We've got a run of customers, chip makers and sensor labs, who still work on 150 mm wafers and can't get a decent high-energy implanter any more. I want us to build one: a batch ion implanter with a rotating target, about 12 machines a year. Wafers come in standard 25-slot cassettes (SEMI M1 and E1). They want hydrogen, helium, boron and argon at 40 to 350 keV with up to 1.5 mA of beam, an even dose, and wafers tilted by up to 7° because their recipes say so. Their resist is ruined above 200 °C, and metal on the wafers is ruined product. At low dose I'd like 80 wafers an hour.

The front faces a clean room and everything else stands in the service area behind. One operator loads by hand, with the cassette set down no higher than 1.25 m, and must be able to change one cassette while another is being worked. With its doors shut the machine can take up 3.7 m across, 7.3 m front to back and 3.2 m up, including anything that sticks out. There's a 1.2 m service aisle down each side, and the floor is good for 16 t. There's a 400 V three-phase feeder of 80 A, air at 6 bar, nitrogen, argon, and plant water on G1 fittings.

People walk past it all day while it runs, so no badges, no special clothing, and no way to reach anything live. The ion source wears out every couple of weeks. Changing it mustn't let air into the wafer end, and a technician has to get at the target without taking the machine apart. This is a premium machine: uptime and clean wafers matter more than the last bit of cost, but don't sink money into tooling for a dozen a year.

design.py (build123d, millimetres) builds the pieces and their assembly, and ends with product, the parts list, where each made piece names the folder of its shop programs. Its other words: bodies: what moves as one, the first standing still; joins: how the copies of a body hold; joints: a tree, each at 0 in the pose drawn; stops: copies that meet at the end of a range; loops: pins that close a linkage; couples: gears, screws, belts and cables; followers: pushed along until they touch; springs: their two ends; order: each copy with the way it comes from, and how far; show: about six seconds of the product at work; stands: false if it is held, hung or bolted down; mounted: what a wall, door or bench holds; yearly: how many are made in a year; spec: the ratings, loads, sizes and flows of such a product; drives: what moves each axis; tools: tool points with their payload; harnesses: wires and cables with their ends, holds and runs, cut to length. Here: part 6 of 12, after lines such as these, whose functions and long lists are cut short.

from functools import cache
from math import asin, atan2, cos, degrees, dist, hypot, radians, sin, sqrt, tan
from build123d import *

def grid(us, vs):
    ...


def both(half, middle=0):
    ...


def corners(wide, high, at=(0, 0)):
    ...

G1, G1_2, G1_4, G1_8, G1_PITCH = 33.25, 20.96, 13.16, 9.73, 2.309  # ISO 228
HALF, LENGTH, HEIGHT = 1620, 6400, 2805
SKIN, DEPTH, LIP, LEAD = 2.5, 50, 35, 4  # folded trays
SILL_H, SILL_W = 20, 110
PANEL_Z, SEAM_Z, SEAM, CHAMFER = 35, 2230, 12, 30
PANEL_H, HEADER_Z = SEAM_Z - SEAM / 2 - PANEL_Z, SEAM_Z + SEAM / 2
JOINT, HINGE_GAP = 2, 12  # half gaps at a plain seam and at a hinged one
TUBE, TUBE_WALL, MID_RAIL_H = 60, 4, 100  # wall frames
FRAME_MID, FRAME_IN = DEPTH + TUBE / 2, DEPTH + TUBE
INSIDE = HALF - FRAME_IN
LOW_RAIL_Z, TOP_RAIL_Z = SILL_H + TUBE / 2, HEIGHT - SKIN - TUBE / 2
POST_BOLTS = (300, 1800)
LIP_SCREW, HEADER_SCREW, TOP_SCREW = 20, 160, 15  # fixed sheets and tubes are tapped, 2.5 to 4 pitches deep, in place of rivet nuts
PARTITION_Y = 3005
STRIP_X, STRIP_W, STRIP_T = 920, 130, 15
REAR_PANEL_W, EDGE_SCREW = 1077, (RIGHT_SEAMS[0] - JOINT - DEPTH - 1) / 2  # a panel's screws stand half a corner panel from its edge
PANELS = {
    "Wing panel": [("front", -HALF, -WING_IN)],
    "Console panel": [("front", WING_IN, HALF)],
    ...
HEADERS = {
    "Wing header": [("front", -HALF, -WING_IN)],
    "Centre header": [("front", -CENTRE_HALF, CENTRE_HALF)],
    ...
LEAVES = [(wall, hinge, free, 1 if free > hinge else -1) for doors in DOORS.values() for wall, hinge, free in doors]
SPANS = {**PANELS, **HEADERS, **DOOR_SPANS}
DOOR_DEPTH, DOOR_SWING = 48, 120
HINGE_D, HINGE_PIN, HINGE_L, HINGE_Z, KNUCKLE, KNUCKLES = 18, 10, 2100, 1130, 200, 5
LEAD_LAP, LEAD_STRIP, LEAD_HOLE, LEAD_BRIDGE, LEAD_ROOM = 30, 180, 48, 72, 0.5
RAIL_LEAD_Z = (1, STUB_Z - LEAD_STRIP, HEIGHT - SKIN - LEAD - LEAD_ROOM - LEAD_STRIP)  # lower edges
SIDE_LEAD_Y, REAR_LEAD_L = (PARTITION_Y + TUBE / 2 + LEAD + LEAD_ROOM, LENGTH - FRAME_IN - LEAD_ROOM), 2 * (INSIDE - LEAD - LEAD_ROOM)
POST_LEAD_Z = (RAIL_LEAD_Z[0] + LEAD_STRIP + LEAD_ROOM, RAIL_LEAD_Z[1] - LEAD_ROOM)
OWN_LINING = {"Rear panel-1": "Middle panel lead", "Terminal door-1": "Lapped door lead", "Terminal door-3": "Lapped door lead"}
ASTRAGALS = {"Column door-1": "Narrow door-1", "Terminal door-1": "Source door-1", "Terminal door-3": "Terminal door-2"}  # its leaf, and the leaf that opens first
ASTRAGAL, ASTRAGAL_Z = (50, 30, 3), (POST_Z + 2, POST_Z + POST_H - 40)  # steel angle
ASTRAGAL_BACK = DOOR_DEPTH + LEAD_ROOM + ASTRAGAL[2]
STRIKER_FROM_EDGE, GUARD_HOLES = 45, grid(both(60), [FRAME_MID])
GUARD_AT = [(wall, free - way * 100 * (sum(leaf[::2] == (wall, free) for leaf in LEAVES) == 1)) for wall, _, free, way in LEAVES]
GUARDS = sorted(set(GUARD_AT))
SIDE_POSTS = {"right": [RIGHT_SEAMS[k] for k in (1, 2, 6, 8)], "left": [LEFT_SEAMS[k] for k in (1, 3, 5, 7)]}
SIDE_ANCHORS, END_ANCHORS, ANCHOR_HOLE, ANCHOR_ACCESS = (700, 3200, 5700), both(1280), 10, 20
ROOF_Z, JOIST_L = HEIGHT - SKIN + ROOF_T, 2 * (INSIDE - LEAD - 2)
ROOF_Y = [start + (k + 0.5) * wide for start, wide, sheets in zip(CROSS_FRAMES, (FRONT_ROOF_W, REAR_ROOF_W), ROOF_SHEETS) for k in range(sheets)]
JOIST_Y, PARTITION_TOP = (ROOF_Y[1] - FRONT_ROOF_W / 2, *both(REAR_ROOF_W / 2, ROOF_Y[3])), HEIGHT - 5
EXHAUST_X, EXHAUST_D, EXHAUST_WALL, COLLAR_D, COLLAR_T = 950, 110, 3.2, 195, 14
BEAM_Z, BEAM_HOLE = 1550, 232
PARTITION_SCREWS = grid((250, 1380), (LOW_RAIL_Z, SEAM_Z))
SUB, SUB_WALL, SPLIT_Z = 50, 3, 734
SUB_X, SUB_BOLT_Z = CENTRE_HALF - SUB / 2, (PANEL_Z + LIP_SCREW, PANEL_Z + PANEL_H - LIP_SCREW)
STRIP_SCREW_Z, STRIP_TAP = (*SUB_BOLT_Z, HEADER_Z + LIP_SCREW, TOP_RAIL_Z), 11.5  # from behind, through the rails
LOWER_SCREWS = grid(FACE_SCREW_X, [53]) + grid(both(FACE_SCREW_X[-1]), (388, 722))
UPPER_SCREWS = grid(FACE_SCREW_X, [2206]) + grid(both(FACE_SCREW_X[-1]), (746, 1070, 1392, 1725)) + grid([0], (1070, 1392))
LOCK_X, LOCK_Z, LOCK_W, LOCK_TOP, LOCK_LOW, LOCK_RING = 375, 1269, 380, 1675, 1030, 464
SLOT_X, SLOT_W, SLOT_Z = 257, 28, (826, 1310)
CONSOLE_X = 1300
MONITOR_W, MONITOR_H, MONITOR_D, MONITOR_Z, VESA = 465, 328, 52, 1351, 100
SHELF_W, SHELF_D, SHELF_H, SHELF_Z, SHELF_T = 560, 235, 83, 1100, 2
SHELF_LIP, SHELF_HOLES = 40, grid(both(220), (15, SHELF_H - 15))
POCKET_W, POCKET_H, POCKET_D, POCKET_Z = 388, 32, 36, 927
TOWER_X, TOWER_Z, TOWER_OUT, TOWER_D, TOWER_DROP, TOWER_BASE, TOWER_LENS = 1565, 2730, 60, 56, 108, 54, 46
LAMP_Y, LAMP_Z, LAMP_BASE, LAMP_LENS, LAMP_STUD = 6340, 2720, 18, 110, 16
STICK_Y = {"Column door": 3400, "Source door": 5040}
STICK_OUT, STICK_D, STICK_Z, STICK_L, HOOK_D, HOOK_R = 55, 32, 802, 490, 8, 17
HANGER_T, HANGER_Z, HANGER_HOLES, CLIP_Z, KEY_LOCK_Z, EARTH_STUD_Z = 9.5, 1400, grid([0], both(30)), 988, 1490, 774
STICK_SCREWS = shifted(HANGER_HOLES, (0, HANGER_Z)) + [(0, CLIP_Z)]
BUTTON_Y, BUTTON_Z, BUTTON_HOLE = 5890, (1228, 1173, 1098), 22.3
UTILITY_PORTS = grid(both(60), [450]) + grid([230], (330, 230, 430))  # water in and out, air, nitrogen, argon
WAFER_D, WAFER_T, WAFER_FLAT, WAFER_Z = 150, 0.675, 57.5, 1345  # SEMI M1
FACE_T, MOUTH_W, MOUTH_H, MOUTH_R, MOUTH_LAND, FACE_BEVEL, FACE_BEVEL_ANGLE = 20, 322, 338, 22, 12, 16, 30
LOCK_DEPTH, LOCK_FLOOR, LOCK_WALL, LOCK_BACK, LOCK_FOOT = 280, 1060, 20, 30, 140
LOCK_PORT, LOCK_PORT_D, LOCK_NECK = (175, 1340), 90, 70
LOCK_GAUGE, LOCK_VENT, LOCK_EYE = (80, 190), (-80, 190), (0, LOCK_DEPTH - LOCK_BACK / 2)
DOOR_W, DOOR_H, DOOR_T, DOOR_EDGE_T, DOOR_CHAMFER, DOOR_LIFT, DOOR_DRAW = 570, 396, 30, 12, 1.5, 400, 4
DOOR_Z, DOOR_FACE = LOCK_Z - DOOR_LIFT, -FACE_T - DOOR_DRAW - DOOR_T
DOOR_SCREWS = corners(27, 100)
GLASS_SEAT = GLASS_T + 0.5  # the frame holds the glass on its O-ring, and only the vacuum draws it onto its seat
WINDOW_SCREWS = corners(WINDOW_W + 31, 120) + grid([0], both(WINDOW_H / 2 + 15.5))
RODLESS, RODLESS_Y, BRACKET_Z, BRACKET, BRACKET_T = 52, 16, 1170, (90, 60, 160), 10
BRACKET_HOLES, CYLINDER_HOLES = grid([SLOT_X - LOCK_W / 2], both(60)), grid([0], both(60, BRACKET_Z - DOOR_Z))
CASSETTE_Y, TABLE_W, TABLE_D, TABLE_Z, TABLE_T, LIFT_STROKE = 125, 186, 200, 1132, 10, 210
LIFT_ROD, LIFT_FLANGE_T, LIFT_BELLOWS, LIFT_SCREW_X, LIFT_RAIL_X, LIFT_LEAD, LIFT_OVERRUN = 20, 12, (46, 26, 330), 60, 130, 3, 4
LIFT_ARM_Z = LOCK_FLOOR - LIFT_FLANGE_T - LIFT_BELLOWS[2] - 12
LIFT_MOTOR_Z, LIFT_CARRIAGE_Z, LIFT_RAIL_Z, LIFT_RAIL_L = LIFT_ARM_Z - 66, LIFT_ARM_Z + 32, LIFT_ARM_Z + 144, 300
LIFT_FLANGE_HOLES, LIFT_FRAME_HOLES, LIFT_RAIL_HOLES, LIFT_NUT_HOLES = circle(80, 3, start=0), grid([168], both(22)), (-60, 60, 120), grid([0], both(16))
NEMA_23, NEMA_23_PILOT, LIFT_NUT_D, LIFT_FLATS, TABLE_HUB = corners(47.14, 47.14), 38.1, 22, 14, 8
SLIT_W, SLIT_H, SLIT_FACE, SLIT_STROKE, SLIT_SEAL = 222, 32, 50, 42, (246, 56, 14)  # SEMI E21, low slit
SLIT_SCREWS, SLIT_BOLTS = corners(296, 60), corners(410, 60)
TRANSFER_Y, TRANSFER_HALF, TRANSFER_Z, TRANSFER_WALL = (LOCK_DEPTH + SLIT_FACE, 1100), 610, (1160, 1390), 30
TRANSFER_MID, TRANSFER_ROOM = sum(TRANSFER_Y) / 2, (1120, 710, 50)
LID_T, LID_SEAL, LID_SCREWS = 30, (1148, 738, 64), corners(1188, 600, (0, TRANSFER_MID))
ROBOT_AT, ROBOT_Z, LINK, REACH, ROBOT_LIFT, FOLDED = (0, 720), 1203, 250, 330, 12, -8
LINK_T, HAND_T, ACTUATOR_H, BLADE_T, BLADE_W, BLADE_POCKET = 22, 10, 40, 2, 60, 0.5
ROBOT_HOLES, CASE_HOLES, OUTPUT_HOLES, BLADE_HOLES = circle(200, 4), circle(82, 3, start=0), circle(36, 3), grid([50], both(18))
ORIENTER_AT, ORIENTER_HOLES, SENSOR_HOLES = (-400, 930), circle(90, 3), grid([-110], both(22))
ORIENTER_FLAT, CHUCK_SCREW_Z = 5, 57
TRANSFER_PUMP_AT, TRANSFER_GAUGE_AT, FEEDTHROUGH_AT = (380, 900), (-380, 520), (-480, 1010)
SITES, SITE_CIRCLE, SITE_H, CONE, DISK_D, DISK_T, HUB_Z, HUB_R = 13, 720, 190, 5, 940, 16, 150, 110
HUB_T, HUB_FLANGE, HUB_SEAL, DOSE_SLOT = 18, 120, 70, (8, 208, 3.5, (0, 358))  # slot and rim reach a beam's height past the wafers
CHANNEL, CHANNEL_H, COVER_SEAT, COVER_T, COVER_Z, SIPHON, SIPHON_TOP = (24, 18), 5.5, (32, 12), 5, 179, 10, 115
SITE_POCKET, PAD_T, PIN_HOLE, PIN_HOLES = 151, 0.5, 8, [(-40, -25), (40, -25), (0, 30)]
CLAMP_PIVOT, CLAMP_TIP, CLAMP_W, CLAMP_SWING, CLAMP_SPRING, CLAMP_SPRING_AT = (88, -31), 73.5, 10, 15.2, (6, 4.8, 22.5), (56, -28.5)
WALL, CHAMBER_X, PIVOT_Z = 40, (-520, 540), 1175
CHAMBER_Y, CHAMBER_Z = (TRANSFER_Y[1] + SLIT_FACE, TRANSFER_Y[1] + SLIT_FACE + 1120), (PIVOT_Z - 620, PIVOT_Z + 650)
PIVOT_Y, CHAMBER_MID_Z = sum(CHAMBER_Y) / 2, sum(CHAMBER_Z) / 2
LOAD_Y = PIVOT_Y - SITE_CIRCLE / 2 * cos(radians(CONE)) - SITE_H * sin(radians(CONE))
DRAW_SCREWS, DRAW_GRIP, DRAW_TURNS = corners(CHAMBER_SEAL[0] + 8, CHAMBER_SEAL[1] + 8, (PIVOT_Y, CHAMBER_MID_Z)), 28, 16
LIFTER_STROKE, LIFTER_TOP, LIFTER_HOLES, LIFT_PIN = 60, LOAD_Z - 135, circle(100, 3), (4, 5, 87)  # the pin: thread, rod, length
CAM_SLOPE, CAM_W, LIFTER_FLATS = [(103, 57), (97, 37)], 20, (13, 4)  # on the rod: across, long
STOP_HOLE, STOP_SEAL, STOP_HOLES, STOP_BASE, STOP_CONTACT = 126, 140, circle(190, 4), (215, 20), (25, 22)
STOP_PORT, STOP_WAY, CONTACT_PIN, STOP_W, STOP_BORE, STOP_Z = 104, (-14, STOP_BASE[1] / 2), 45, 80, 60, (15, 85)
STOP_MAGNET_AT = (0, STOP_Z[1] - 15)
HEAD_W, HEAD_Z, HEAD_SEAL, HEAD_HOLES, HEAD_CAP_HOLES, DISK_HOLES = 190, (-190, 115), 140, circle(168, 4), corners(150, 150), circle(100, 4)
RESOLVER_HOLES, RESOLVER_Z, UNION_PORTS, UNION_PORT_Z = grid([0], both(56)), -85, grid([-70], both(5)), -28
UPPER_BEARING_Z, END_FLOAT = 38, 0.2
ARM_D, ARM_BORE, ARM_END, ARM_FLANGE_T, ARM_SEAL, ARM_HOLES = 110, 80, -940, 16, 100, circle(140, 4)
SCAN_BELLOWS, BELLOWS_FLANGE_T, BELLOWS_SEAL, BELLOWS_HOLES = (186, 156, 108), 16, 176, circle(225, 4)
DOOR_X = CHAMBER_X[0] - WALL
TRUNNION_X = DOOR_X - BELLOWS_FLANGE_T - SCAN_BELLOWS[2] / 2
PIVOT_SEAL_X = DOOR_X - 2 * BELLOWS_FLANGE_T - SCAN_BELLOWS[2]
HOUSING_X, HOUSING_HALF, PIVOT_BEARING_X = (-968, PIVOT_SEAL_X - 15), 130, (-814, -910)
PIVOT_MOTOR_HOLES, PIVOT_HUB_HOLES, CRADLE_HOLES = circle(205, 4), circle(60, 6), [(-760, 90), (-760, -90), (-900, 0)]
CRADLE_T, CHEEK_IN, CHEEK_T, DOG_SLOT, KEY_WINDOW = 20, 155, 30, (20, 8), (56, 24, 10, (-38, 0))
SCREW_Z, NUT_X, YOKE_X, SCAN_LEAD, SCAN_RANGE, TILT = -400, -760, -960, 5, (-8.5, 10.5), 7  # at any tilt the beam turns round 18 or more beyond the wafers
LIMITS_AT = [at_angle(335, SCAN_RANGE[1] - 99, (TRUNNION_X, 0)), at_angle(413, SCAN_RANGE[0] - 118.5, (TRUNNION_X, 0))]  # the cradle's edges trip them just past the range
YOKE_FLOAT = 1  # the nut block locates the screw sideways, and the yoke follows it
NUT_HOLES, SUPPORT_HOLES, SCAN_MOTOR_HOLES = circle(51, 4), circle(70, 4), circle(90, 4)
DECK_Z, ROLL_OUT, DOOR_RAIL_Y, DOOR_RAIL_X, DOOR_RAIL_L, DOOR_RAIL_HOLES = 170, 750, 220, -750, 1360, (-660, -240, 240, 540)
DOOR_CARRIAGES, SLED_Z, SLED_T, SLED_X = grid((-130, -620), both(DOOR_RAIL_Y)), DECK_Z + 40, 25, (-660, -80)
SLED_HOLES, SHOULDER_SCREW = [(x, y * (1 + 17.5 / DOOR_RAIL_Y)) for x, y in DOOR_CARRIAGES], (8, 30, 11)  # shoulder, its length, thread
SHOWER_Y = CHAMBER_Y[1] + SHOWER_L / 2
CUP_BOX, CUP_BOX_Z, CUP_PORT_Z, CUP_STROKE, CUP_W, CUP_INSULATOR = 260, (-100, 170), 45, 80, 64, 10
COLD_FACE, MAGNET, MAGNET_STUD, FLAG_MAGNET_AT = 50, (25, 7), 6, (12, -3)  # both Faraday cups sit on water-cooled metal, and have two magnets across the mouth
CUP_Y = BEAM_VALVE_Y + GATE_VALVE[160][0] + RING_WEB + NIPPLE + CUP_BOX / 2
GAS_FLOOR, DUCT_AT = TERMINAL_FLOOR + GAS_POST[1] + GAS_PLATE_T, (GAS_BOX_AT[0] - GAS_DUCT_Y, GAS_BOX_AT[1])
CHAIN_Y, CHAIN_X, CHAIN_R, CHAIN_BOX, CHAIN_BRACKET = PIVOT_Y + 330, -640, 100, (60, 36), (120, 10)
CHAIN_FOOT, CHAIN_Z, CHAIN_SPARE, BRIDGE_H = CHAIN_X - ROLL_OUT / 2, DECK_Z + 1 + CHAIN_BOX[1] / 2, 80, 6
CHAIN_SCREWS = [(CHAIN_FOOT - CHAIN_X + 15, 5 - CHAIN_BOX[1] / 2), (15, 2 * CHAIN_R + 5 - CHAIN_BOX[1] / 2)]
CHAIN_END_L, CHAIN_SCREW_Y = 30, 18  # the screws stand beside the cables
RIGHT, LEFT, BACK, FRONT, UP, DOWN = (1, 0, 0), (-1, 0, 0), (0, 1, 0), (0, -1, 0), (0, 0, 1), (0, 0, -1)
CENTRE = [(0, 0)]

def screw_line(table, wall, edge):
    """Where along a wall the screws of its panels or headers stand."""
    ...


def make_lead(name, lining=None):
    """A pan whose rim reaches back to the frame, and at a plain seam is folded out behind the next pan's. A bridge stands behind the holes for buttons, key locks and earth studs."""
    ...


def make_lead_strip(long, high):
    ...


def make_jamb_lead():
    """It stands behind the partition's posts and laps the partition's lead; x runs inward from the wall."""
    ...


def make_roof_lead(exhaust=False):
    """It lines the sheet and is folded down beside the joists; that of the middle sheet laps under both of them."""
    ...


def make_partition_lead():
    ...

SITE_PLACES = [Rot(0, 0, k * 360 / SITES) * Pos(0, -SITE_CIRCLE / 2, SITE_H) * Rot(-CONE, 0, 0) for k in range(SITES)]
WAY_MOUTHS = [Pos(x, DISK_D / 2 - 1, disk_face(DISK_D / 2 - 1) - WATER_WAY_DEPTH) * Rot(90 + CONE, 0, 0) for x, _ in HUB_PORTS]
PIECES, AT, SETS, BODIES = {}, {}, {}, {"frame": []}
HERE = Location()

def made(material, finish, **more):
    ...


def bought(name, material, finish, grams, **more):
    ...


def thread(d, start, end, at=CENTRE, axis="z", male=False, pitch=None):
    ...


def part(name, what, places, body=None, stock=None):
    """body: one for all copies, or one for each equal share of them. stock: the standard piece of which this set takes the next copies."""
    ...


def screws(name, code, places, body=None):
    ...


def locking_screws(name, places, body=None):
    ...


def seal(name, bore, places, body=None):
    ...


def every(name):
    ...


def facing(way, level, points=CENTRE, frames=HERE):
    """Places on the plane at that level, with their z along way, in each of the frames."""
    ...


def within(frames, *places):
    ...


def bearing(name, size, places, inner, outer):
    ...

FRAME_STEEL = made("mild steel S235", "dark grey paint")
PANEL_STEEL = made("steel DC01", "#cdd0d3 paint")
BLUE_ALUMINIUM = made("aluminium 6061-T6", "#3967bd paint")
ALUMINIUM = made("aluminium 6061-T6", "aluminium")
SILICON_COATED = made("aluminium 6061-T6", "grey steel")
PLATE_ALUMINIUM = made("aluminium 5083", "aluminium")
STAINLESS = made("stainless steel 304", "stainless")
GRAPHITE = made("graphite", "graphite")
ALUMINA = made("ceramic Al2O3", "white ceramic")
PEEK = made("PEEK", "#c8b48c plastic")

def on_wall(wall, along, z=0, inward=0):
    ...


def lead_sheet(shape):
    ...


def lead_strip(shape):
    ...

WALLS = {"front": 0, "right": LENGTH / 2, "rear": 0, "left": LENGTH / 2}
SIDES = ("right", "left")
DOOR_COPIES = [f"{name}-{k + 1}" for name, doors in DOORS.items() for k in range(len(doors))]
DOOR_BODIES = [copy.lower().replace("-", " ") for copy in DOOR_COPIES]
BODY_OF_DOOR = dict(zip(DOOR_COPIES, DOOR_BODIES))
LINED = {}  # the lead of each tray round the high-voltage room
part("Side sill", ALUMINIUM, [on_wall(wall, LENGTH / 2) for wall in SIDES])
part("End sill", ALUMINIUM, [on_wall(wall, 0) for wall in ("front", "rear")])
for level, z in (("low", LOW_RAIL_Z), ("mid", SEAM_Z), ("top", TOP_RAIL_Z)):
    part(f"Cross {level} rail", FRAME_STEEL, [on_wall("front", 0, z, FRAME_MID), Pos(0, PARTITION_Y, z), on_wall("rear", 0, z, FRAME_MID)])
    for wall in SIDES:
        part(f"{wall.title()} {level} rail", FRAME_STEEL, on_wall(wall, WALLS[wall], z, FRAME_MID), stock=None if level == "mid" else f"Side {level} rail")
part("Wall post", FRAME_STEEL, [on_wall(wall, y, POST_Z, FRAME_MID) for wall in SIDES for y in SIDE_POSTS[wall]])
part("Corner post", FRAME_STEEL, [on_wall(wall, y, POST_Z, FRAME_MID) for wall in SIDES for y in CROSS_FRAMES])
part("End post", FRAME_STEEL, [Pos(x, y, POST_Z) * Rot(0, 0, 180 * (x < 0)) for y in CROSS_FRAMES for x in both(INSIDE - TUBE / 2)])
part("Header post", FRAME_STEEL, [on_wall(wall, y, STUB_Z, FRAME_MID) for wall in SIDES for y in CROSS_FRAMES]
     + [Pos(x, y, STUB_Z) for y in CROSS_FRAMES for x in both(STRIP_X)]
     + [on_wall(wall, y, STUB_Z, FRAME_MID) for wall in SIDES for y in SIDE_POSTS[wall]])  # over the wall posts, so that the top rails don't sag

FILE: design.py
screws("Sill screw", "ISO4762 M8x20", [on_wall(wall, s, SILL_H + TUBE_WALL, FRAME_MID) for wall in WALLS for s in (SIDE_ANCHORS if wall in SIDES else END_ANCHORS)])
screws("Frame screw", "ISO4762 M8x20", facing(BACK, TUBE / 2 + TUBE_WALL, grid([0], POST_BOLTS), AT["Corner post"]))
for name, spans in SPANS.items():
    places = [on_wall(wall, (a + b) / 2, HEADER_Z if name in HEADERS else PANEL_Z) for wall, a, b in spans]
    carriers = [BODY_OF_DOOR.get(f"{name}-{k + 1}") for k in range(len(spans))]
    part(name, PANEL_STEEL, places, carriers)
    for copy, (wall, _, b), place, carrier in zip(every(name), spans, places, carriers):
        if wall == "rear" or wall in SIDES and b > PARTITION_Y:
            lining = OWN_LINING.get(copy, name + " lead")
            part(lining, lead_sheet(make_lead(name, lining)), place, carrier)
            LINED[copy] = every(lining)[0]
LEAD_STRIPS = {"Side rail lead": (SIDE_LEAD_Y[1] - SIDE_LEAD_Y[0], LEAD_STRIP), "Rear rail lead": (REAR_LEAD_L, LEAD_STRIP), "Post lead": (LEAD_STRIP, POST_LEAD_Z[1] - POST_LEAD_Z[0])}
for name, places in (("Side rail lead", [(wall, sum(SIDE_LEAD_Y) / 2, z) for wall in SIDES for z in RAIL_LEAD_Z]), ("Rear rail lead", [("rear", 0, z) for z in RAIL_LEAD_Z]),
                     ("Post lead", [(wall, y, POST_LEAD_Z[0]) for wall in SIDES for y in SIDE_POSTS[wall] if y > PARTITION_Y])):
    part(name, lead_strip(make_lead_strip(*LEAD_STRIPS[name])), [on_wall(*place, FRAME_IN) for place in places])
part("Jamb lead", lead_strip(make_jamb_lead()), [on_wall(wall, PARTITION_Y + (TUBE + LEAD) / 2) * Rot(0, 0, 90) for wall in SIDES])
part("Astragal", made("mild steel S235", "#cdd0d3 paint"),
     [on_wall(*LEAVES[DOOR_COPIES.index(door)][::2]) * Pos(-JOINT - SKIN - ASTRAGAL[2], ASTRAGAL_BACK, ASTRAGAL_Z[1]) * Rot(180, 0, 0) for door in ASTRAGALS],
     [BODY_OF_DOOR[door] for door in ASTRAGALS])
part("Blue strip", BLUE_ALUMINIUM, [Pos(x, DEPTH, PANEL_Z) for x in both(STRIP_X)])
part("Header strip", BLUE_ALUMINIUM, [Pos(x, DEPTH, HEADER_Z) for x in both(STRIP_X)])
screws("Strip screw", "ISO4762 M5x12", facing(BACK, DEPTH + TUBE_WALL, grid(both(STRIP_X), STRIP_SCREW_Z)))
screws("Panel screw", "ISO7380 M6x10", facing(BACK, DEPTH + TUBE_WALL, CENTRE,
     [on_wall(wall, s, z) for wall in WALLS for s, z in grid(screw_line(PANELS, wall, EDGE_SCREW), SUB_BOLT_Z)]))
screws("Header screw", "ISO7380 M6x10", [on_wall(wall, s, HEIGHT, DEPTH + TOP_SCREW) for wall in WALLS for s in screw_line(HEADERS, wall, HEADER_SCREW)])
for name, which in (("Front roof", [0]), ("Vent roof", [1]), ("Rear roof", (2, 4)), ("Exhaust roof", [3])):
    part(name, made("mild steel S235", "#cdd0d3 paint"), [Pos(0, ROOF_Y[k], ROOF_Z) for k in which])
part("Roof joist", made("mild steel S235", "#cdd0d3 paint"), [Pos(0, y, TOP_RAIL_Z) for y in JOIST_Y])
part("Roof lead", lead_sheet(make_roof_lead()), AT["Rear roof"])
part("Exhaust roof lead", lead_sheet(make_roof_lead(True)), AT["Exhaust roof"])
screws("Roof screw", "ISO7380 M6x10", facing(UP, ROOF_Z, grid(both(INSIDE + TOP_SCREW), ROOF_Y)))
part("Exhaust collar", made("PVC", "grey plastic"), [Pos(EXHAUST_X, ROOF_Y[1], ROOF_Z), Pos(*DUCT_AT, ROOF_Z)])
part("Partition", PANEL_STEEL, [Pos(0, PARTITION_Y - TUBE / 2 - SKIN / 2, 0) * Rot(0, 0, turn) for turn in (0, 180)])
part("Partition lead", lead_sheet(make_partition_lead()), [Pos(0, -(SKIN + LEAD) / 2, 0) * at for at in AT["Partition"]])
screws("Partition screw", "ISO7380 M6x10", facing(FRONT, PARTITION_Y - TUBE / 2 - SKIN, [(s * x, z) for s in (-1, 1) for x, z in PARTITION_SCREWS]))

HINGE = "continuous weld-on hinge 18 x 2100, pin 10"
HINGES = [on_wall(wall, hinge, HINGE_Z, HINGE_D / 2) * Rot(0, 0 if (way > 0) == (wall == "right") else 180, 0) for wall, hinge, _, way in LEAVES]
part("Hinge pin half", bought(HINGE, "mild steel S235", "dark grey paint", 3300), HINGES)
part("Hinge socket half", bought(HINGE, "mild steel S235", "dark grey paint", 2100), HINGES, DOOR_BODIES)
part("Guard lock", bought("magnetic guard lock with a safety door switch for each of two leaves, 500 N, 24 V", "plastic and steel", "red plastic", 900),
     [on_wall(wall, y, SEAM_Z - MID_RAIL_H / 2) for wall, y in GUARDS])
screws("Guard lock screw", "ISO4762 M5x40", facing(DOWN, -30, GUARD_HOLES, AT["Guard lock"]))
part("Door striker", made("mild steel S235", "#cdd0d3 paint"),
     [on_wall(wall, y - leaf[3] * STRIKER_FROM_EDGE, SEAM_Z - MID_RAIL_H / 2 + 2, DOOR_DEPTH - SKIN) for (wall, y), leaf in zip(GUARD_AT, LEAVES)], DOOR_BODIES)

part("Centre post", made("mild steel S235", "#cdd0d3 paint"), [Pos(x, SUB / 2, PANEL_Z) * Rot(0, 0, 180 * (x < 0)) for x in both(SUB_X)])
part("Centre rail", FRAME_STEEL, [Pos(0, SUB / 2, PANEL_Z + SUB / 2), Pos(0, SUB / 2, SPLIT_Z), Pos(0, SUB / 2, PANEL_Z + PANEL_H - SUB / 2) * Rot(0, 180, 0)])
part("Centre mullion", FRAME_STEEL, Pos(0, SUB / 2, SPLIT_Z))
part("Lower centre panel", PANEL_STEEL, HERE)
part("Upper centre panel", PANEL_STEEL, HERE)
screws("Centre panel screw", "ISO7380 M5x8", facing(FRONT, -SKIN, LOWER_SCREWS + UPPER_SCREWS))
MONITOR = "touch monitor 22 inch, USB-C 35 W, VESA 100"
part("Monitor", bought(MONITOR, "aluminium and plastics", "white plastic", 4300, threads=thread(4, 0, -10, corners(VESA, VESA), "y")), Pos(CONSOLE_X, 0, MONITOR_Z))
part("Monitor screen", bought(MONITOR, "glass", "#39434d plastic", 700), AT["Monitor"])
screws("Monitor screw", "ISO7380 M4x10", facing(BACK, SKIN, corners(VESA, VESA), AT["Monitor"]))
part("Shelf", made("steel DC01", "#d9d9db paint"), Pos(CONSOLE_X, 0, SHELF_Z))
screws("Shelf screw", "ISO7380 M5x8", facing(BACK, SKIN, SHELF_HOLES, AT["Shelf"]))
part("Console pocket", BLUE_ALUMINIUM, Pos(CONSOLE_X, SKIN, POCKET_Z))
TOWER, LAMP = "light tower 56 mm, 3 segments, wall elbow, LED 24 V", "warning lamp 56 mm, yellow, wall elbow, LED 24 V"
part("Tower arm", bought(TOWER, "aluminium", "aluminium", 260, threads=thread(LAMP_STUD, 0, 14, axis="y", male=True, pitch=1.5)), on_wall("front", TOWER_X, TOWER_Z))
for k, (name, colour) in enumerate((("Tower red lens", "#c0182a"), ("Tower green lens", "#14a328"), ("Tower amber lens", "#d08a1e"))):
    part(name, bought(TOWER, "PC", colour + " plastic", 70), within(AT["Tower arm"], Pos(0, -TOWER_OUT, -TOWER_DROP - TOWER_BASE - (k + 1) * TOWER_LENS)))
part("Warning lamp arm", bought(LAMP, "aluminium", "aluminium", 200, threads=PIECES["Tower arm"]["threads"]), on_wall("right", LAMP_Y, LAMP_Z))
part("Warning lamp lens", bought(LAMP, "PC", "#c9c81e plastic", 130), within(AT["Warning lamp arm"], Pos(0, -TOWER_OUT, -TOWER_DROP - LAMP_BASE - LAMP_LENS)))
part("Lamp nut", bought("panel nut M16x1.5", "brass", "nickel", 10, threads=thread(LAMP_STUD, 0, 6, pitch=1.5)),
     facing(BACK, SKIN, CENTRE, AT["Tower arm"] + AT["Warning lamp arm"]))

STICKS, STICK_DOORS = [on_wall("right", y) for y in STICK_Y.values()], [BODY_OF_DOOR[name + "-1"] for name in STICK_Y]
BARREL = thread(22, 0, -14, male=True, pitch=1)
part("Stick handle", made("pultruded GRP", "#c9c81e plastic"), within(STICKS, Pos(0, -STICK_OUT, STICK_Z)), STICK_DOORS)
part("Stick hook", STAINLESS, AT["Stick handle"], STICK_DOORS)
part("Stick hanger", ALUMINIUM, within(STICKS, Pos(0, 0, HANGER_Z)), STICK_DOORS)
part("Stick clip", bought("stand-off pipe clip 32", "PA6", "grey plastic", 14), within(STICKS, Pos(0, 0, CLIP_Z)), STICK_DOORS)
screws("Hanger screw", "ISO4762 M5x12", facing(FRONT, -HANGER_T, STICK_SCREWS, STICKS), STICK_DOORS)
part("Earth stud", bought("earthing post M5", "brass", "nickel", 35, threads=thread(5, 0, -10, male=True)), facing(FRONT, 0, [(0, EARTH_STUD_Z)], STICKS), STICK_DOORS)
part("Earth nut", {"bought": "ISO4032 M5", "finish": "brass"}, facing(BACK, SKIN, [(0, EARTH_STUD_Z)], STICKS), STICK_DOORS)
part("Key lock", bought("trapped-key door interlock, 22 mm", "zinc", "black plastic", 120, threads=BARREL), facing(FRONT, 0, [(0, KEY_LOCK_Z)], STICKS), STICK_DOORS)
CONTACTS = bought("contact block with ring nut, 22 mm: 2 NC, or 1 NO and LED", "PA6", "black plastic", 32, threads=thread(22, 0, 14, pitch=1))
part("Key lock contacts", CONTACTS, facing(BACK, SKIN, [(0, KEY_LOCK_Z)], STICKS), STICK_DOORS, "Contact block")
BUTTONS = facing(FRONT, 0, grid([0], BUTTON_Z), on_wall("right", BUTTON_Y))
STOP = "emergency stop button 22 mm, 40 mm head, with guard collar"
part("Reset button", bought("push button 22 mm, lit, 24 V", "PA6", "#5a2a26 plastic", 20, threads=BARREL), BUTTONS[0])
part("Emergency stop collar", bought(STOP, "PA6", "#d6b21e plastic", 30, threads=BARREL), BUTTONS[1])
part("Emergency stop button", bought(STOP, "PA6", "red plastic", 14), BUTTONS[1])
part("Key switch", bought("key selector switch 22 mm with legend plate", "zinc", "grey steel", 60, threads=BARREL), BUTTONS[2])
part("Button contacts", CONTACTS, facing(DOWN, -SKIN, CENTRE, BUTTONS), stock="Contact block")
part("Utility bulkhead", bought("bulkhead union G1, stainless", "stainless steel 316", "stainless", 420, threads=thread(G1, 0, -35, male=True, pitch=G1_PITCH)),
     facing(FRONT, 0, UTILITY_PORTS[:2], AT["Utility panel"]))
part("Gas bulkhead", {**PIECES["Utility bulkhead"], "bought": "bulkhead G1 with push-in outlet, stainless", "grams": 560},
     facing(FRONT, 0, UTILITY_PORTS[2:], AT["Utility panel"]))
part("Bulkhead nut", bought("bulkhead nut G1", "stainless steel 316", "stainless", 70, threads=thread(G1, 0, 10, pitch=G1_PITCH)),
     facing(BACK, SKIN, UTILITY_PORTS, AT["Utility panel"]))


# ---- Load locks ----
def each_lock(name):
    return [f"left {name}", f"right {name}"]


LOCKS = [Pos(x, 0, 0) for x in both(LOCK_X)]
LIFTS, LOCK_DOORS = within(LOCKS, Pos(0, CASSETTE_Y, 0)), within(LOCKS, Pos(0, DOOR_FACE, DOOR_Z))
SLIDERS = within(LOCKS, *[Pos(x, 0, DOOR_Z) for x in both(SLOT_X)])
RODLESS_CYLINDER = "guided rodless air cylinder 25 x 400, 295 N at 6 bar, with reed switches and check valves"
DOOR_CLAMP = "twin-piston air cylinder 20 x 4, 375 N at 6 bar, with two long push-in elbows"
part("Lock body", ALUMINIUM, LOCKS)
part("Lock face", ALUMINIUM, LOCKS)
seal("Lock seal", 430, facing(FRONT, -FACE_T, [(0, LOCK_Z)], LOCKS))
part("Lock neck", ALUMINIUM, facing(RIGHT, -LOCK_W / 2 - LOCK_NECK, [LOCK_PORT], LOCKS))
part("Vent valve", bought("nitrogen vent valve M12 with FKM seal, solenoid 24 V 4 W", "stainless steel 316", "stainless", 240, threads=thread(12, 0, -10, male=True)),
     facing(UP, LOCK_TOP, [LOCK_VENT], LOCKS))
part("Lock gauge", bought("Pirani vacuum gauge M12 with FKM seal, 24 V 1 W", "stainless steel 316", "stainless", 120, threads=thread(12, 0, -10, male=True)),
     facing(UP, LOCK_TOP, [LOCK_GAUGE], LOCKS))
part("Cylinder bracket", ALUMINIUM, within(LOCKS, *[Pos(0, 0, BRACKET_Z) * Rot(0, turn, 0) * Pos(LOCK_W / 2, 0, 0) for turn in (180, 0)]))
screws("Bracket screw", "ISO4762 M6x20", facing(BACK, RODLESS_Y + RODLESS + BRACKET_T, BRACKET_HOLES, AT["Cylinder bracket"]))
part("Door cylinder", bought(RODLESS_CYLINDER, "aluminium", "black anodised", 1500,
     threads=thread(6, RODLESS_Y + RODLESS, RODLESS_Y + RODLESS - 12, CYLINDER_HOLES, "y")), SLIDERS)
part("Door slider", bought(RODLESS_CYLINDER, "aluminium", "black anodised", 200, threads=thread(8, -10, 1, axis="y")), SLIDERS, each_lock("lock door"))
part("Door clamp", bought(DOOR_CLAMP, "aluminium", "black anodised", 230), SLIDERS, each_lock("lock door"))
screws("Door clamp screw", "ISO4762 M8x20", facing(FRONT, -20, CENTRE, SLIDERS), each_lock("lock door"))
part("Door clamp piston", bought(DOOR_CLAMP, "steel", "black anodised", 300, threads=thread(6, DOOR_FACE + DOOR_EDGE_T, DOOR_FACE + DOOR_EDGE_T + 7.5, DOOR_SCREWS, "y")),
     SLIDERS, each_lock("door clamp"))
part("Lock door", BLUE_ALUMINIUM, LOCK_DOORS, each_lock("door clamp"))
screws("Lock door screw", "ISO7380 M6x18", facing(FRONT, DOOR_FACE, DOOR_SCREWS, SLIDERS), each_lock("door clamp"))
seal("Window seal", 185, facing(FRONT, GLASS_SEAT, CENTRE, LOCK_DOORS), each_lock("door clamp"))
part("Door window", made("borosilicate glass 3.3", "clear"), LOCK_DOORS, each_lock("door clamp"))
part("Window frame", made("aluminium 6061-T6", "#3f78c4 paint"), LOCK_DOORS, each_lock("door clamp"))
screws("Window screw", "ISO4762 M4x16", facing(FRONT, -6, WINDOW_SCREWS, LOCK_DOORS), each_lock("door clamp"))

LIFT_MOTOR, LIFT_RAIL = "lead screw stepper motor NEMA 23 with encoder, 1.9 N m, Tr12 x 3, 310 long", "profile rail and carriage 15, standard, 300 long, 11.4 kN"
part("Cassette table", ALUMINIUM, facing(UP, TABLE_Z, CENTRE, LIFTS), each_lock("cassette lift"))
screws("Table screw", "ISO7380 M6x18", facing(UP, TABLE_Z - 6.2, CENTRE, LIFTS), each_lock("cassette lift"))
part("Lift rod", STAINLESS, facing(UP, LIFT_ARM_Z, CENTRE, LIFTS), each_lock("cassette lift"))
part("Lift arm", ALUMINIUM, AT["Lift rod"], each_lock("cassette lift"))
screws("Lift rod screw", "ISO4762 M8x30", facing(DOWN, LIFT_ARM_Z - 20, CENTRE, LIFTS), each_lock("cassette lift"))
part("Lift bellows", made("stainless steel 316L", "stainless"), facing(UP, LIFT_ARM_Z + 12, CENTRE, LIFTS))
part("Lift flange", STAINLESS, facing(UP, LOCK_FLOOR, CENTRE, LIFTS))
seal("Lift seal", 45, AT["Lift flange"])
part("Lift frame", ALUMINIUM, LIFTS)
screws("Lift flange screw", "ISO4762 M6x25", facing(DOWN, LOCK_FLOOR - LIFT_FLANGE_T, LIFT_FLANGE_HOLES, LIFTS))
screws("Lift frame screw", "ISO4762 M6x25", facing(DOWN, LOCK_FLOOR - 12, LIFT_FRAME_HOLES, LIFTS))
part("Lift rail", bought(LIFT_RAIL, "bearing steel", "ground steel", 435), within(LIFTS, Plane((LIFT_RAIL_X, 0, LIFT_RAIL_Z), FRONT, LEFT).location))
part("Lift carriage", bought(LIFT_RAIL, "bearing steel", "ground steel", 180, threads=thread(4, 28, 20, corners(26, 26))),
     within(LIFTS, Plane((LIFT_RAIL_X, 0, LIFT_CARRIAGE_Z), BACK, LEFT).location), each_lock("cassette lift"))
screws("Lift rail screw", "ISO4762 M4x16", facing(UP, 10, grid([0], LIFT_RAIL_HOLES), AT["Lift rail"]))
screws("Lift carriage screw", "ISO4762 M4x16", facing(UP, 38, corners(26, 26), AT["Lift carriage"]), each_lock("cassette lift"))
part("Lift motor", bought(LIFT_MOTOR, "steel and copper", "black paint", 1100), facing(UP, LIFT_MOTOR_Z, [(LIFT_SCREW_X, 0)], LIFTS))
part("Lift spindle", bought(LIFT_MOTOR, "stainless steel 304", "bright steel", 420), AT["Lift motor"], each_lock("lift spindle"))
part("Lift nut", bought(LIFT_MOTOR, "bronze", "brass", 110), facing(UP, LIFT_ARM_Z, [(LIFT_SCREW_X, 0)], LIFTS), each_lock("cassette lift"))
screws("Lift motor screw", "ISO4762 M5x12", facing(DOWN, -5, NEMA_23, AT["Lift motor"]))
screws("Lift nut screw", "ISO4762 M4x16", facing(UP, 6, LIFT_NUT_HOLES, AT["Lift nut"]), each_lock("cassette lift"))

# ---- Transfer chamber ----
SLIT_VALVE, SLIT_GATES = "slit valve 32 x 222, flanged, with its air cylinder actuator", [*each_lock("slit gate"), "process slit gate"]
part("Slit valve", bought(SLIT_VALVE, "aluminium", "aluminium", 6900), within(LOCKS, Pos(0, LOCK_DEPTH, WAFER_Z)) + [Pos(0, TRANSFER_Y[1], WAFER_Z)])
part("Slit gate", bought(SLIT_VALVE, "aluminium", "aluminium", 813), AT["Slit valve"], SLIT_GATES)
seal("Slit front seal", 180, facing(FRONT, 0, CENTRE, AT["Slit valve"]))
seal("Slit rear seal", 180, facing(BACK, SLIT_FACE, CENTRE, AT["Slit valve"]))
screws("Slit valve screw", "ISO4762 M8x45", facing(BACK, SLIT_FACE - 17, SLIT_SCREWS, AT["Slit valve"]))
screws("Slit valve bolt", "ISO4017 M8x25", facing(FRONT, SLIT_FACE - 12, SLIT_BOLTS, AT["Slit valve"]))
part("Transfer chamber", ALUMINIUM, HERE)
part("Transfer lid", ALUMINIUM, Pos(0, 0, TRANSFER_Z[1]))
seal("Lid seal", 1160, Pos(0, TRANSFER_MID, TRANSFER_Z[1]))
screws("Lid screw", "ISO4762 M8x45", facing(UP, TRANSFER_Z[1] + LID_T, LID_SCREWS))
ROBOT = "vacuum robot column: lift and turn servo actuator with encoders and brake, slip ring, bellows and magnetic-fluid seal, 400 N, 20 N m"
ACTUATOR = "vacuum servo actuator 70 x 40, hollow, strain wave 50 to 1, with encoder and slip ring, 48 V, 4 N m"
SHOULDER = Pos(*ROBOT_AT, ROBOT_Z) * Rot(0, 0, FOLDED)
ELBOW = SHOULDER * Pos(LINK, 0, LINK_T + ACTUATOR_H) * Rot(0, 0, 180 - 2 * FOLDED)
WRIST = ELBOW * Pos(LINK, 0, LINK_T + ACTUATOR_H) * Rot(0, 0, FOLDED - 90)
part("Robot column", bought(ROBOT, "aluminium and steel", "aluminium", 17000), Pos(*ROBOT_AT, TRANSFER_Z[0]))
part("Robot quill", bought(ROBOT, "stainless steel 304", "stainless", 4000), AT["Robot column"], "robot lift")
part("Robot shaft", bought(ROBOT, "stainless steel 304", "stainless", 1500, threads=thread(5, ROBOT_Z - TRANSFER_Z[0], ROBOT_Z - TRANSFER_Z[0] - 12, OUTPUT_HOLES)),
     within(AT["Robot column"], Rot(0, 0, FOLDED)), "robot shoulder")
seal("Robot seal", 135, facing(DOWN, TRANSFER_Z[0], [ROBOT_AT]))
screws("Robot screw", "ISO4762 M8x30", facing(DOWN, -15, ROBOT_HOLES, AT["Robot column"]))
part("Robot link", ALUMINIUM, [SHOULDER, ELBOW], ["robot shoulder", "robot elbow"])
part("Wrist plate", ALUMINIUM, WRIST, "robot wrist")
part("Arm actuator", bought(ACTUATOR, "stainless steel 304", "stainless", 560), [SHOULDER * Pos(LINK, 0, LINK_T), ELBOW * Pos(LINK, 0, LINK_T)],
     ["robot shoulder", "robot elbow"])
part("Arm actuator output", bought(ACTUATOR, "stainless steel 304", "stainless", 160, threads=thread(5, 0, -12, OUTPUT_HOLES)), [ELBOW, WRIST],
     ["robot elbow", "robot wrist"])
screws("Actuator screw", "ISO4762 M4x16", facing(UP, 6, CASE_HOLES, AT["Arm actuator"]), ["robot shoulder", "robot elbow"])
screws("Link screw", "ISO4762 M5x12", facing(UP, 4, OUTPUT_HOLES, [SHOULDER, ELBOW, WRIST]), ["robot shoulder", "robot elbow", "robot wrist"])
part("End effector", ALUMINA, WRIST * Pos(0, 0, HAND_T), "robot wrist")
screws("End effector screw", "ISO7380 M4x10", facing(UP, HAND_T + BLADE_T, BLADE_HOLES, WRIST), "robot wrist")
ON_BLADE = WRIST * Pos(REACH, 0, HAND_T + BLADE_T - BLADE_POCKET) * Rot(0, 0, -90)
ORIENTER = "AC servo motor 40 flange, 0.1 kW, with encoder, on a magnetic-fluid feedthrough, shaft 12 with a flat"
part("Orienter motor", bought(ORIENTER, "stainless steel and aluminium", "black paint", 1700), Pos(*ORIENTER_AT, TRANSFER_Z[0]))
part("Orienter shaft", bought(ORIENTER, "stainless steel 304", "stainless", 150), AT["Orienter motor"], "orienter")
part("Orienter chuck", PEEK, AT["Orienter motor"], "orienter")
screws("Chuck screw", "ISO7380 M4x10", facing(BACK, ORIENTER_FLAT + 10, [(0, CHUCK_SCREW_Z)], AT["Orienter motor"]), "orienter")
seal("Orienter seal", 45, facing(DOWN, TRANSFER_Z[0], [ORIENTER_AT]))
screws("Orienter screw", "ISO4762 M6x25", facing(DOWN, -12, ORIENTER_HOLES, AT["Orienter motor"]))
part("Edge sensor", bought("wafer edge line sensor for vacuum, on its post, 24 V", "aluminium", "black anodised", 320), Pos(*ORIENTER_AT, TRANSFER_Z[0] + TRANSFER_WALL))
screws("Edge sensor screw", "ISO4762 M5x12", facing(UP, 4, SENSOR_HOLES, AT["Edge sensor"]))
FEEDTHROUGH = bought("vacuum feedthrough M12, 4 pins, with FKM seal", "stainless steel 304", "stainless", 60, threads=thread(12, 0, -TRANSFER_WALL, male=True))
part("Signal feedthrough", FEEDTHROUGH, facing(DOWN, TRANSFER_Z[0], [FEEDTHROUGH_AT]))

# ---- End station ----
ARM = Pos(0, PIVOT_Y, PIVOT_Z)
HEAD = ARM * Rot(CONE, 0, 0)  # leaning by the cone, so that the loading site lies level
DISK_SITES, CLAMPS = within(HEAD, *SITE_PLACES), [f"wafer clamp {k + 1}" for k in range(SITES)]
YOKE, NUT = ARM * Pos(YOKE_X, 0, SCREW_Z), ARM * Pos(NUT_X, 0, SCREW_Z)
STANDOFF = bought("alumina standoff 12 x 25, M4 stud and insert", "ceramic Al2O3", "white ceramic", 11, threads=thread(4, 0, -6, male=True) + thread(4, 25, 13))
CUP_SEAT = bought("aluminium nitride standoff 50 x 10, faced with graphite foil, two studs M8", "ceramic AlN", "white ceramic", 72,
                  threads=thread(8, 0, -10, male=True) + thread(8, CUP_INSULATOR, CUP_INSULATOR + 10, male=True))
CUP_MAGNET = bought("SmCo magnet 25 x 7 in a stainless can, stud M4, 350 C, one of a north and south pair", "SmCo and stainless steel", "nickel", 28,
                    threads=thread(4, 0, -MAGNET_STUD, male=True))


def either_side(level, at, frame):
    return facing(FRONT, -level, [at], frame) + facing(BACK, level, [at], frame)


def left_and_right(level, at, frame):
    return facing(LEFT, -level, [at], frame) + facing(RIGHT, level, [at], frame)

part("Chamber floor", PLATE_ALUMINIUM, Pos(0, 0, CHAMBER_Z[0]))
part("Chamber roof", PLATE_ALUMINIUM, Pos(0, 0, CHAMBER_Z[1]))
part("Chamber front", PLATE_ALUMINIUM, Pos(0, CHAMBER_Y[0], 0))
part("Chamber back", PLATE_ALUMINIUM, Pos(0, CHAMBER_Y[1], 0))
part("Chamber end", PLATE_ALUMINIUM, Pos(CHAMBER_X[1], 0, 0))
part("Beam stop base", ALUMINIUM, facing(FRONT, CHAMBER_Y[0], [(0, BEAM_Z)]))
seal("Beam stop seal", 135, AT["Beam stop base"])
screws("Beam stop base screw", "ISO4762 M8x45", facing(UP, 20, STOP_HOLES, AT["Beam stop base"]))
part("Beam stop insulator", CUP_SEAT, facing(DOWN, 0, CENTRE, AT["Beam stop base"]), stock="Cup insulator")
CURRENT_FEEDTHROUGH = bought("coaxial vacuum feedthrough M12, SHV 5 kV, with a sprung pin, a lead and an FKM seal", "stainless steel 304", "stainless", 55,
                             threads=thread(12, 0, -16, male=True))
part("Beam stop feedthrough", CURRENT_FEEDTHROUGH, facing(UP, STOP_BASE[1], [STOP_CONTACT], AT["Beam stop base"]), stock="Current feedthrough")
part("Beam stop", GRAPHITE, facing(DOWN, -CUP_INSULATOR, CENTRE, AT["Beam stop base"]))
part("Beam stop magnet", CUP_MAGNET, left_and_right(STOP_W / 2, STOP_MAGNET_AT, AT["Beam stop"]), stock="Cup magnet")
LIFTER = "air cylinder 32 x 60 on a guided bellows feedthrough, 480 N at 6 bar, with reed switches"
part("Lifter cylinder", bought(LIFTER, "stainless steel 304", "stainless", 5200), Pos(0, LOAD_Y, CHAMBER_Z[0]))
seal("Lifter seal", 65, facing(DOWN, 0, CENTRE, AT["Lifter cylinder"]))
screws("Lifter screw", "ISO4762 M8x30", facing(DOWN, -15, LIFTER_HOLES, AT["Lifter cylinder"]))
part("Lifter rod", bought(LIFTER, "stainless steel 304", "stainless", 1200, threads=thread(8, LIFTER_FLATS[1], LIFTER_FLATS[1] - 16)), Pos(0, LOAD_Y, LIFTER_TOP), "pin lifter")
part("Lifter head", PEEK, AT["Lifter rod"], "pin lifter")
screws("Lifter head screw", "ISO4762 M8x20", facing(UP, 10, CENTRE, AT["Lifter rod"]), "pin lifter")
part("Lift pin", PEEK, facing(UP, 0, PIN_HOLES, AT["Lifter rod"]), "pin lifter")

part("Disk", SILICON_COATED, HEAD, "spin")
part("Disk cover", ALUMINIUM, HEAD * Pos(0, 0, COVER_Z), "spin")
part("Disk plug", ALUMINIUM, within(HEAD, *WAY_MOUTHS), "spin")
seal("Hub seal", 65, HEAD * Pos(0, 0, HUB_Z), "spin")
part("Wafer pad", made("silicone", "#b5503c rubber"), DISK_SITES, "spin")
part("Wafer", bought("silicon wafer 150 x 0.675", "crystal silicon", "#4d5566 plastic", 27, prop=True), [ON_BLADE, DISK_SITES[1]],
     ["robot wrist", "spin"])
part("Wafer clamp", SILICON_COATED, DISK_SITES, CLAMPS)
part("Clamp pin", {"bought": "ISO2338 4x28"}, facing(RIGHT, -14, [CLAMP_PIVOT], DISK_SITES), "spin")
part("Clamp spring", STAINLESS, within(DISK_SITES, Pos(0, *CLAMP_SPRING_AT)), "spin")
locking_screws("Disk screw", facing(UP, HUB_Z + HUB_T, DISK_HOLES, HEAD), "spin")
part("Spin shaft", made("stainless steel 17-4PH", "stainless"), HEAD, "spin")
part("Spin housing", ALUMINIUM, HEAD, "pivot")
part("Spin seal", bought("magnetic-fluid seal cartridge, shaft 85", "stainless steel 304", "stainless", 4200), HEAD * Pos(0, 0, HEAD_Z[1]), "pivot")
seal("Spin seal ring", 135, AT["Spin seal"], "pivot")
screws("Spin seal screw", "ISO4762 M8x30", facing(UP, 15, HEAD_HOLES, AT["Spin seal"]), "pivot")
bearing("Upper spin bearing", 6016, HEAD * Pos(0, 0, UPPER_BEARING_Z), "spin", "pivot")
bearing("Lower spin bearing", 6012, HEAD * Pos(0, 0, -70), "spin", "pivot")
part("Spin nut", bought("self-locking bearing nut, size KM12, M60x2", "steel", "blackened steel", 160, threads=thread(60, 0, 11, pitch=2)), HEAD * Pos(0, 0, -81), "spin")
SPIN_MOTOR, RESOLVER, UNION = "frameless spin motor 115 x 78, bore 72, 8.2 N m, 1200 rpm, 1 kW", "pancake resolver, bore 40", "two-way rotary water union M20 with feed tube and hose tails, 6 bar, 1500 rpm"
part("Spin motor stator", bought(SPIN_MOTOR, "steel and copper", "copper", 1470), HEAD * Pos(0, 0, -45), "pivot")
part("Spin motor rotor", bought(SPIN_MOTOR, "steel and magnets", "nickel", 683), HEAD * Pos(0, 0, -34), "spin")
part("Resolver", bought(RESOLVER, "steel and copper", "grey steel", 520), HEAD * Pos(0, 0, RESOLVER_Z), "pivot")
part("Resolver rotor", bought(RESOLVER, "steel", "grey steel", 180), HEAD * Pos(0, 0, RESOLVER_Z - 18), "spin")
part("Water union", bought(UNION, "brass", "brass", 1100), HEAD * Pos(0, 0, RESOLVER_Z - 20), "pivot")
part("Water union rotor", bought(UNION, "stainless steel 304", "stainless", 250, threads=thread(20, 0, 16, male=True, pitch=1.5)), AT["Water union"], "spin")
screws("Resolver screw", "ISO4762 M5x40", facing(DOWN, -8, RESOLVER_HOLES, AT["Water union"]), "pivot")
part("Spin cap", ALUMINIUM, HEAD * Pos(0, 0, HEAD_Z[0]), "pivot")
seal("Spin cap seal", 170, AT["Spin cap"], "pivot")
screws("Spin cap screw", "ISO4762 M6x25", facing(DOWN, -12, HEAD_CAP_HOLES, AT["Spin cap"]), "pivot")

part("Arm flange", STAINLESS, facing(RIGHT, -HEAD_W / 2, CENTRE, HEAD), "pivot")
seal("Arm seal", 95, AT["Arm flange"], "pivot")
locking_screws("Arm screw", facing(DOWN, -ARM_FLANGE_T, ARM_HOLES, AT["Arm flange"]), "pivot")
part("Scan arm", STAINLESS, facing(RIGHT, 0, CENTRE, ARM), "pivot")
bearing("Pivot bearing", 6020, [facing(RIGHT, x, CENTRE, ARM)[0] for x in PIVOT_BEARING_X], "pivot", "scan")
part("Pivot nut", bought("slim self-locking bearing nut M100x2", "steel", "blackened steel", 320, threads=thread(100, 0, 18, pitch=2)),
     facing(LEFT, PIVOT_BEARING_X[1], CENTRE, ARM), "pivot")
part("Pivot hub", STAINLESS, facing(RIGHT, ARM_END, CENTRE, ARM), "pivot")
screws("Pivot hub screw", "ISO4762 M8x30", facing(UP, 4, PIVOT_HUB_HOLES, AT["Pivot hub"]), "pivot")
PIVOT_MOTOR = "hollow servo actuator, strain wave size 40, 160 to 1, 294 N m, with encoder and brake 2.5 N m"
part("Pivot motor", bought(PIVOT_MOTOR, "steel and aluminium", "black paint", 11000), facing(LEFT, HOUSING_X[0], CENTRE, ARM), "scan")
part("Pivot motor output", bought(PIVOT_MOTOR, "steel", "bright steel", 2200, threads=thread(8, -16, 0, PIVOT_HUB_HOLES)), AT["Pivot motor"], "pivot")
screws("Pivot motor screw", "ISO4762 M8x30", facing(UP, 15, PIVOT_MOTOR_HOLES, AT["Pivot motor"]), "scan")
part("Pivot housing", ALUMINIUM, ARM, "scan")
part("Pivot seal", bought("magnetic-fluid seal cartridge with sleeve, shaft 110", "stainless steel 304", "stainless", 8200), facing(RIGHT, HOUSING_X[1], CENTRE, ARM),
     "scan")
part("Bellows flange", STAINLESS, facing(RIGHT, DOOR_X, CENTRE, ARM) + facing(LEFT, PIVOT_SEAL_X, CENTRE, ARM), ["chamber door", "scan"])
seal("Bellows seal", 170, AT["Bellows flange"], ["chamber door", "scan"])
part("Scan bellows", made("stainless steel 316L", "stainless"), facing(LEFT, DOOR_X - BELLOWS_FLANGE_T, CENTRE, ARM), "chamber door")
screws("Bellows screw", "ISO4762 M8x30", facing(DOWN, -BELLOWS_FLANGE_T, BELLOWS_HOLES, AT["Bellows flange"][0]), "chamber door")
screws("Pivot seal screw", "ISO4762 M8x45", facing(DOWN, -BELLOWS_FLANGE_T, BELLOWS_HOLES, AT["Bellows flange"][1]), "scan")
for name, side in (("Front", -1), ("Rear", 1)):
    part(name + " cradle", ALUMINIUM, ARM * Pos(0, side * (HOUSING_HALF + CRADLE_T / 2), 0), "scan")
    part(name + " cheek", PLATE_ALUMINIUM, ARM * Pos(0, side * (CHEEK_IN + CHEEK_T / 2), 0), "chamber door")
part("Limit switch", bought("inductive limit switch M12 x 1 with lock nut, flush, range 4 on all metals (factor 1), opener, 24 V", "brass", "nickel", 25,
     threads=thread(12, 0, -CHEEK_T, male=True, pitch=1)), facing(BACK, CHEEK_IN + CHEEK_T, LIMITS_AT, ARM), "chamber door")
screws("Cradle screw", "ISO4762 M12x25", [at for hole in CRADLE_HOLES for at in either_side(HOUSING_HALF + CRADLE_T - 12, hole, ARM)], "scan")
part("Trunnion pin", made("stainless steel 17-4PH", "stainless"), either_side(0, (TRUNNION_X, 0), ARM), "scan")
bearing("Trunnion bearing", 6206, either_side(CHEEK_IN + CHEEK_T - 16, (TRUNNION_X, 0), ARM), "scan", "chamber door")
part("Nut block", ALUMINIUM, NUT, "scan nut")
part("Scan yoke", ALUMINIUM, YOKE, "scan yoke")
part("Gimbal pin", made("stainless steel 17-4PH", "stainless"), either_side(HOUSING_HALF - 0.1, (0, 0), NUT) + either_side(CHEEK_IN - YOKE_FLOAT, (0, 0), YOKE),
     ["scan nut", "scan yoke"])
part("Gimbal bush", bought("sintered bronze bush 20 x 26 x 20", "sintered bronze", "bronze", 30), either_side(HOUSING_HALF, (0, 0), NUT)
     + either_side(CHEEK_IN, (0, 0), YOKE), ["scan", "chamber door"])
BALL_SCREW, SUPPORT, SCAN_MOTOR = "ball screw and nut 25 x 5, thread 250 long, 16.9 kN, with two urethane-faced stop collars", "fixed bearing unit for a ball screw, shaft 20, square flange 68, pilot 57", "AC servo motor 80 flange, 0.75 kW, 3000 rpm, with encoder and brake 2.5 N m"
part("Scan spindle", bought(BALL_SCREW, "bearing steel", "bright steel", 1200), facing(RIGHT, 40, CENTRE, YOKE), "scan spindle")
part("Scan nut", bought(BALL_SCREW, "bearing steel", "grey steel", 368), facing(RIGHT, -20, CENTRE, NUT), "scan nut")
screws("Scan nut screw", "ISO4762 M6x20", facing(DOWN, -10, NUT_HOLES, AT["Scan nut"]), "scan nut")
part("Spindle support", bought(SUPPORT, "steel", "blackened steel", 641), AT["Scan spindle"], "scan yoke")
part("Spindle support inner", bought(SUPPORT, "bearing steel", "bright steel", 123), within(AT["Scan spindle"], Pos(0, 0, -32)), "scan spindle")
screws("Support screw", "ISO4762 M6x25", facing(UP, 12, SUPPORT_HOLES, AT["Scan spindle"]), "scan yoke")
part("Scan coupling", bought("bellows coupling 15 N m, 49 x 59, bores 19 and 17, clamp hubs", "aluminium and stainless", "aluminium", 215),
     facing(RIGHT, -67, CENTRE, YOKE), "scan spindle")
part("Scan motor", bought(SCAN_MOTOR, "aluminium and steel", "black paint", 2506), facing(RIGHT, -80, CENTRE, YOKE), "scan yoke")
part("Scan motor shaft", bought(SCAN_MOTOR, "steel", "bright steel", 374), within(AT["Scan motor"], Pos(0, 0, -100)), "scan spindle")
screws("Scan motor screw", "ISO4762 M6x20", facing(DOWN, -8, SCAN_MOTOR_HOLES, AT["Scan motor"]), "scan yoke")

DOOR_RAIL = "profile rail and carriage 25, short, 1360 long, 12 kN, in a pair with one hand clamp"
part("Chamber door", PLATE_ALUMINIUM, ARM, "chamber door")
seal("Chamber door seal", 1450, facing(RIGHT, CHAMBER_X[0], [(PIVOT_Y, CHAMBER_MID_Z)]), "chamber door")
DRAWS = [f"draw screw {k + 1}" for k in range(len(DRAW_SCREWS))]  # they seat the door on its seal until the vacuum holds it
screws("Draw screw", "ISO4762 M8x45", facing(LEFT, CHAMBER_X[0] - DRAW_GRIP, DRAW_SCREWS), DRAWS)
part("Door sled", PLATE_ALUMINIUM, Pos(0, PIVOT_Y, SLED_Z), "chamber door")
part("Chain bracket", PLATE_ALUMINIUM, Pos(CHAIN_X, CHAIN_Y, CHAIN_Z + 2 * CHAIN_R - CHAIN_BOX[1] / 2), "chamber door")
part("Drag chain", bought("energy chain 50 x 26 inside, bend radius 100, 850 long", "PA6", "black plastic", 620), Pos(CHAIN_X, CHAIN_Y, CHAIN_Z))
part("Drag chain end", bought("mounting bracket for an energy chain 50 x 26, moving end", "PA6", "black plastic", 22), AT["Drag chain"], "chamber door")
screws("Chain screw", "ISO7380 M6x18", within(AT["Drag chain"], *[Pos(x, CHAIN_SCREW_Y, z) for x, z in CHAIN_SCREWS]), [None, "chamber door"])
part("Door rail", bought(DOOR_RAIL, "bearing steel", "ground steel", 4370), [Pos(DOOR_RAIL_X, y, DECK_Z) * Rot(0, 0, -90) for y in both(DOOR_RAIL_Y, PIVOT_Y)])
CARRIAGES = [Pos(x, PIVOT_Y + y, DECK_Z) * Rot(0, 0, -90) for x, y in DOOR_CARRIAGES]
part("Door carriage", bought(DOOR_RAIL, "bearing steel", "ground steel", 350, threads=thread(6, 40, 28, grid(both(17.5), [0]))), CARRIAGES[:2] + CARRIAGES[3:],
     "chamber door")
part("Clamp carriage", {**PIECES["Door carriage"], "grams": 420}, CARRIAGES[2], "chamber door")
screws("Door rail screw", "ISO4762 M6x25", facing(UP, 15, grid([0], DOOR_RAIL_HOLES), AT["Door rail"]))
# The sled floats on its carriages, 1 sideways and 5 up, so that the door settles on the mouth
part("Shoulder screw", bought("shoulder screw ISO 7379, M6, 8x30", "alloy steel", "blackened steel", 19, threads=thread(6, 0, -SHOULDER_SCREW[2], male=True)),
     facing(UP, 0, SLED_HOLES, AT["Door sled"]), "chamber door")
part("Door buffer", bought("stop post 30 x 60 with buffer sleeve, stud M10", "steel", "black plastic", 220, threads=thread(10, 0, -12, male=True)),
     Pos(SLED_X[0] - ROLL_OUT - 15, PIVOT_Y, DECK_Z))

# ---- Beam line ----
ON_BEAM, CUP = [(0, BEAM_Z)], Pos(0, CUP_Y, BEAM_Z)
part("Shower housing", ALUMINIUM, Pos(0, SHOWER_Y, BEAM_Z))
part("Shower liner", GRAPHITE, AT["Shower housing"])
part("Cup housing", ALUMINIUM, CUP)
CUP_DRIVE = "air cylinder 32 x 80 on a guided bellows feedthrough, with a water-cooled through rod, 410 N at 6 bar, with reed switches"
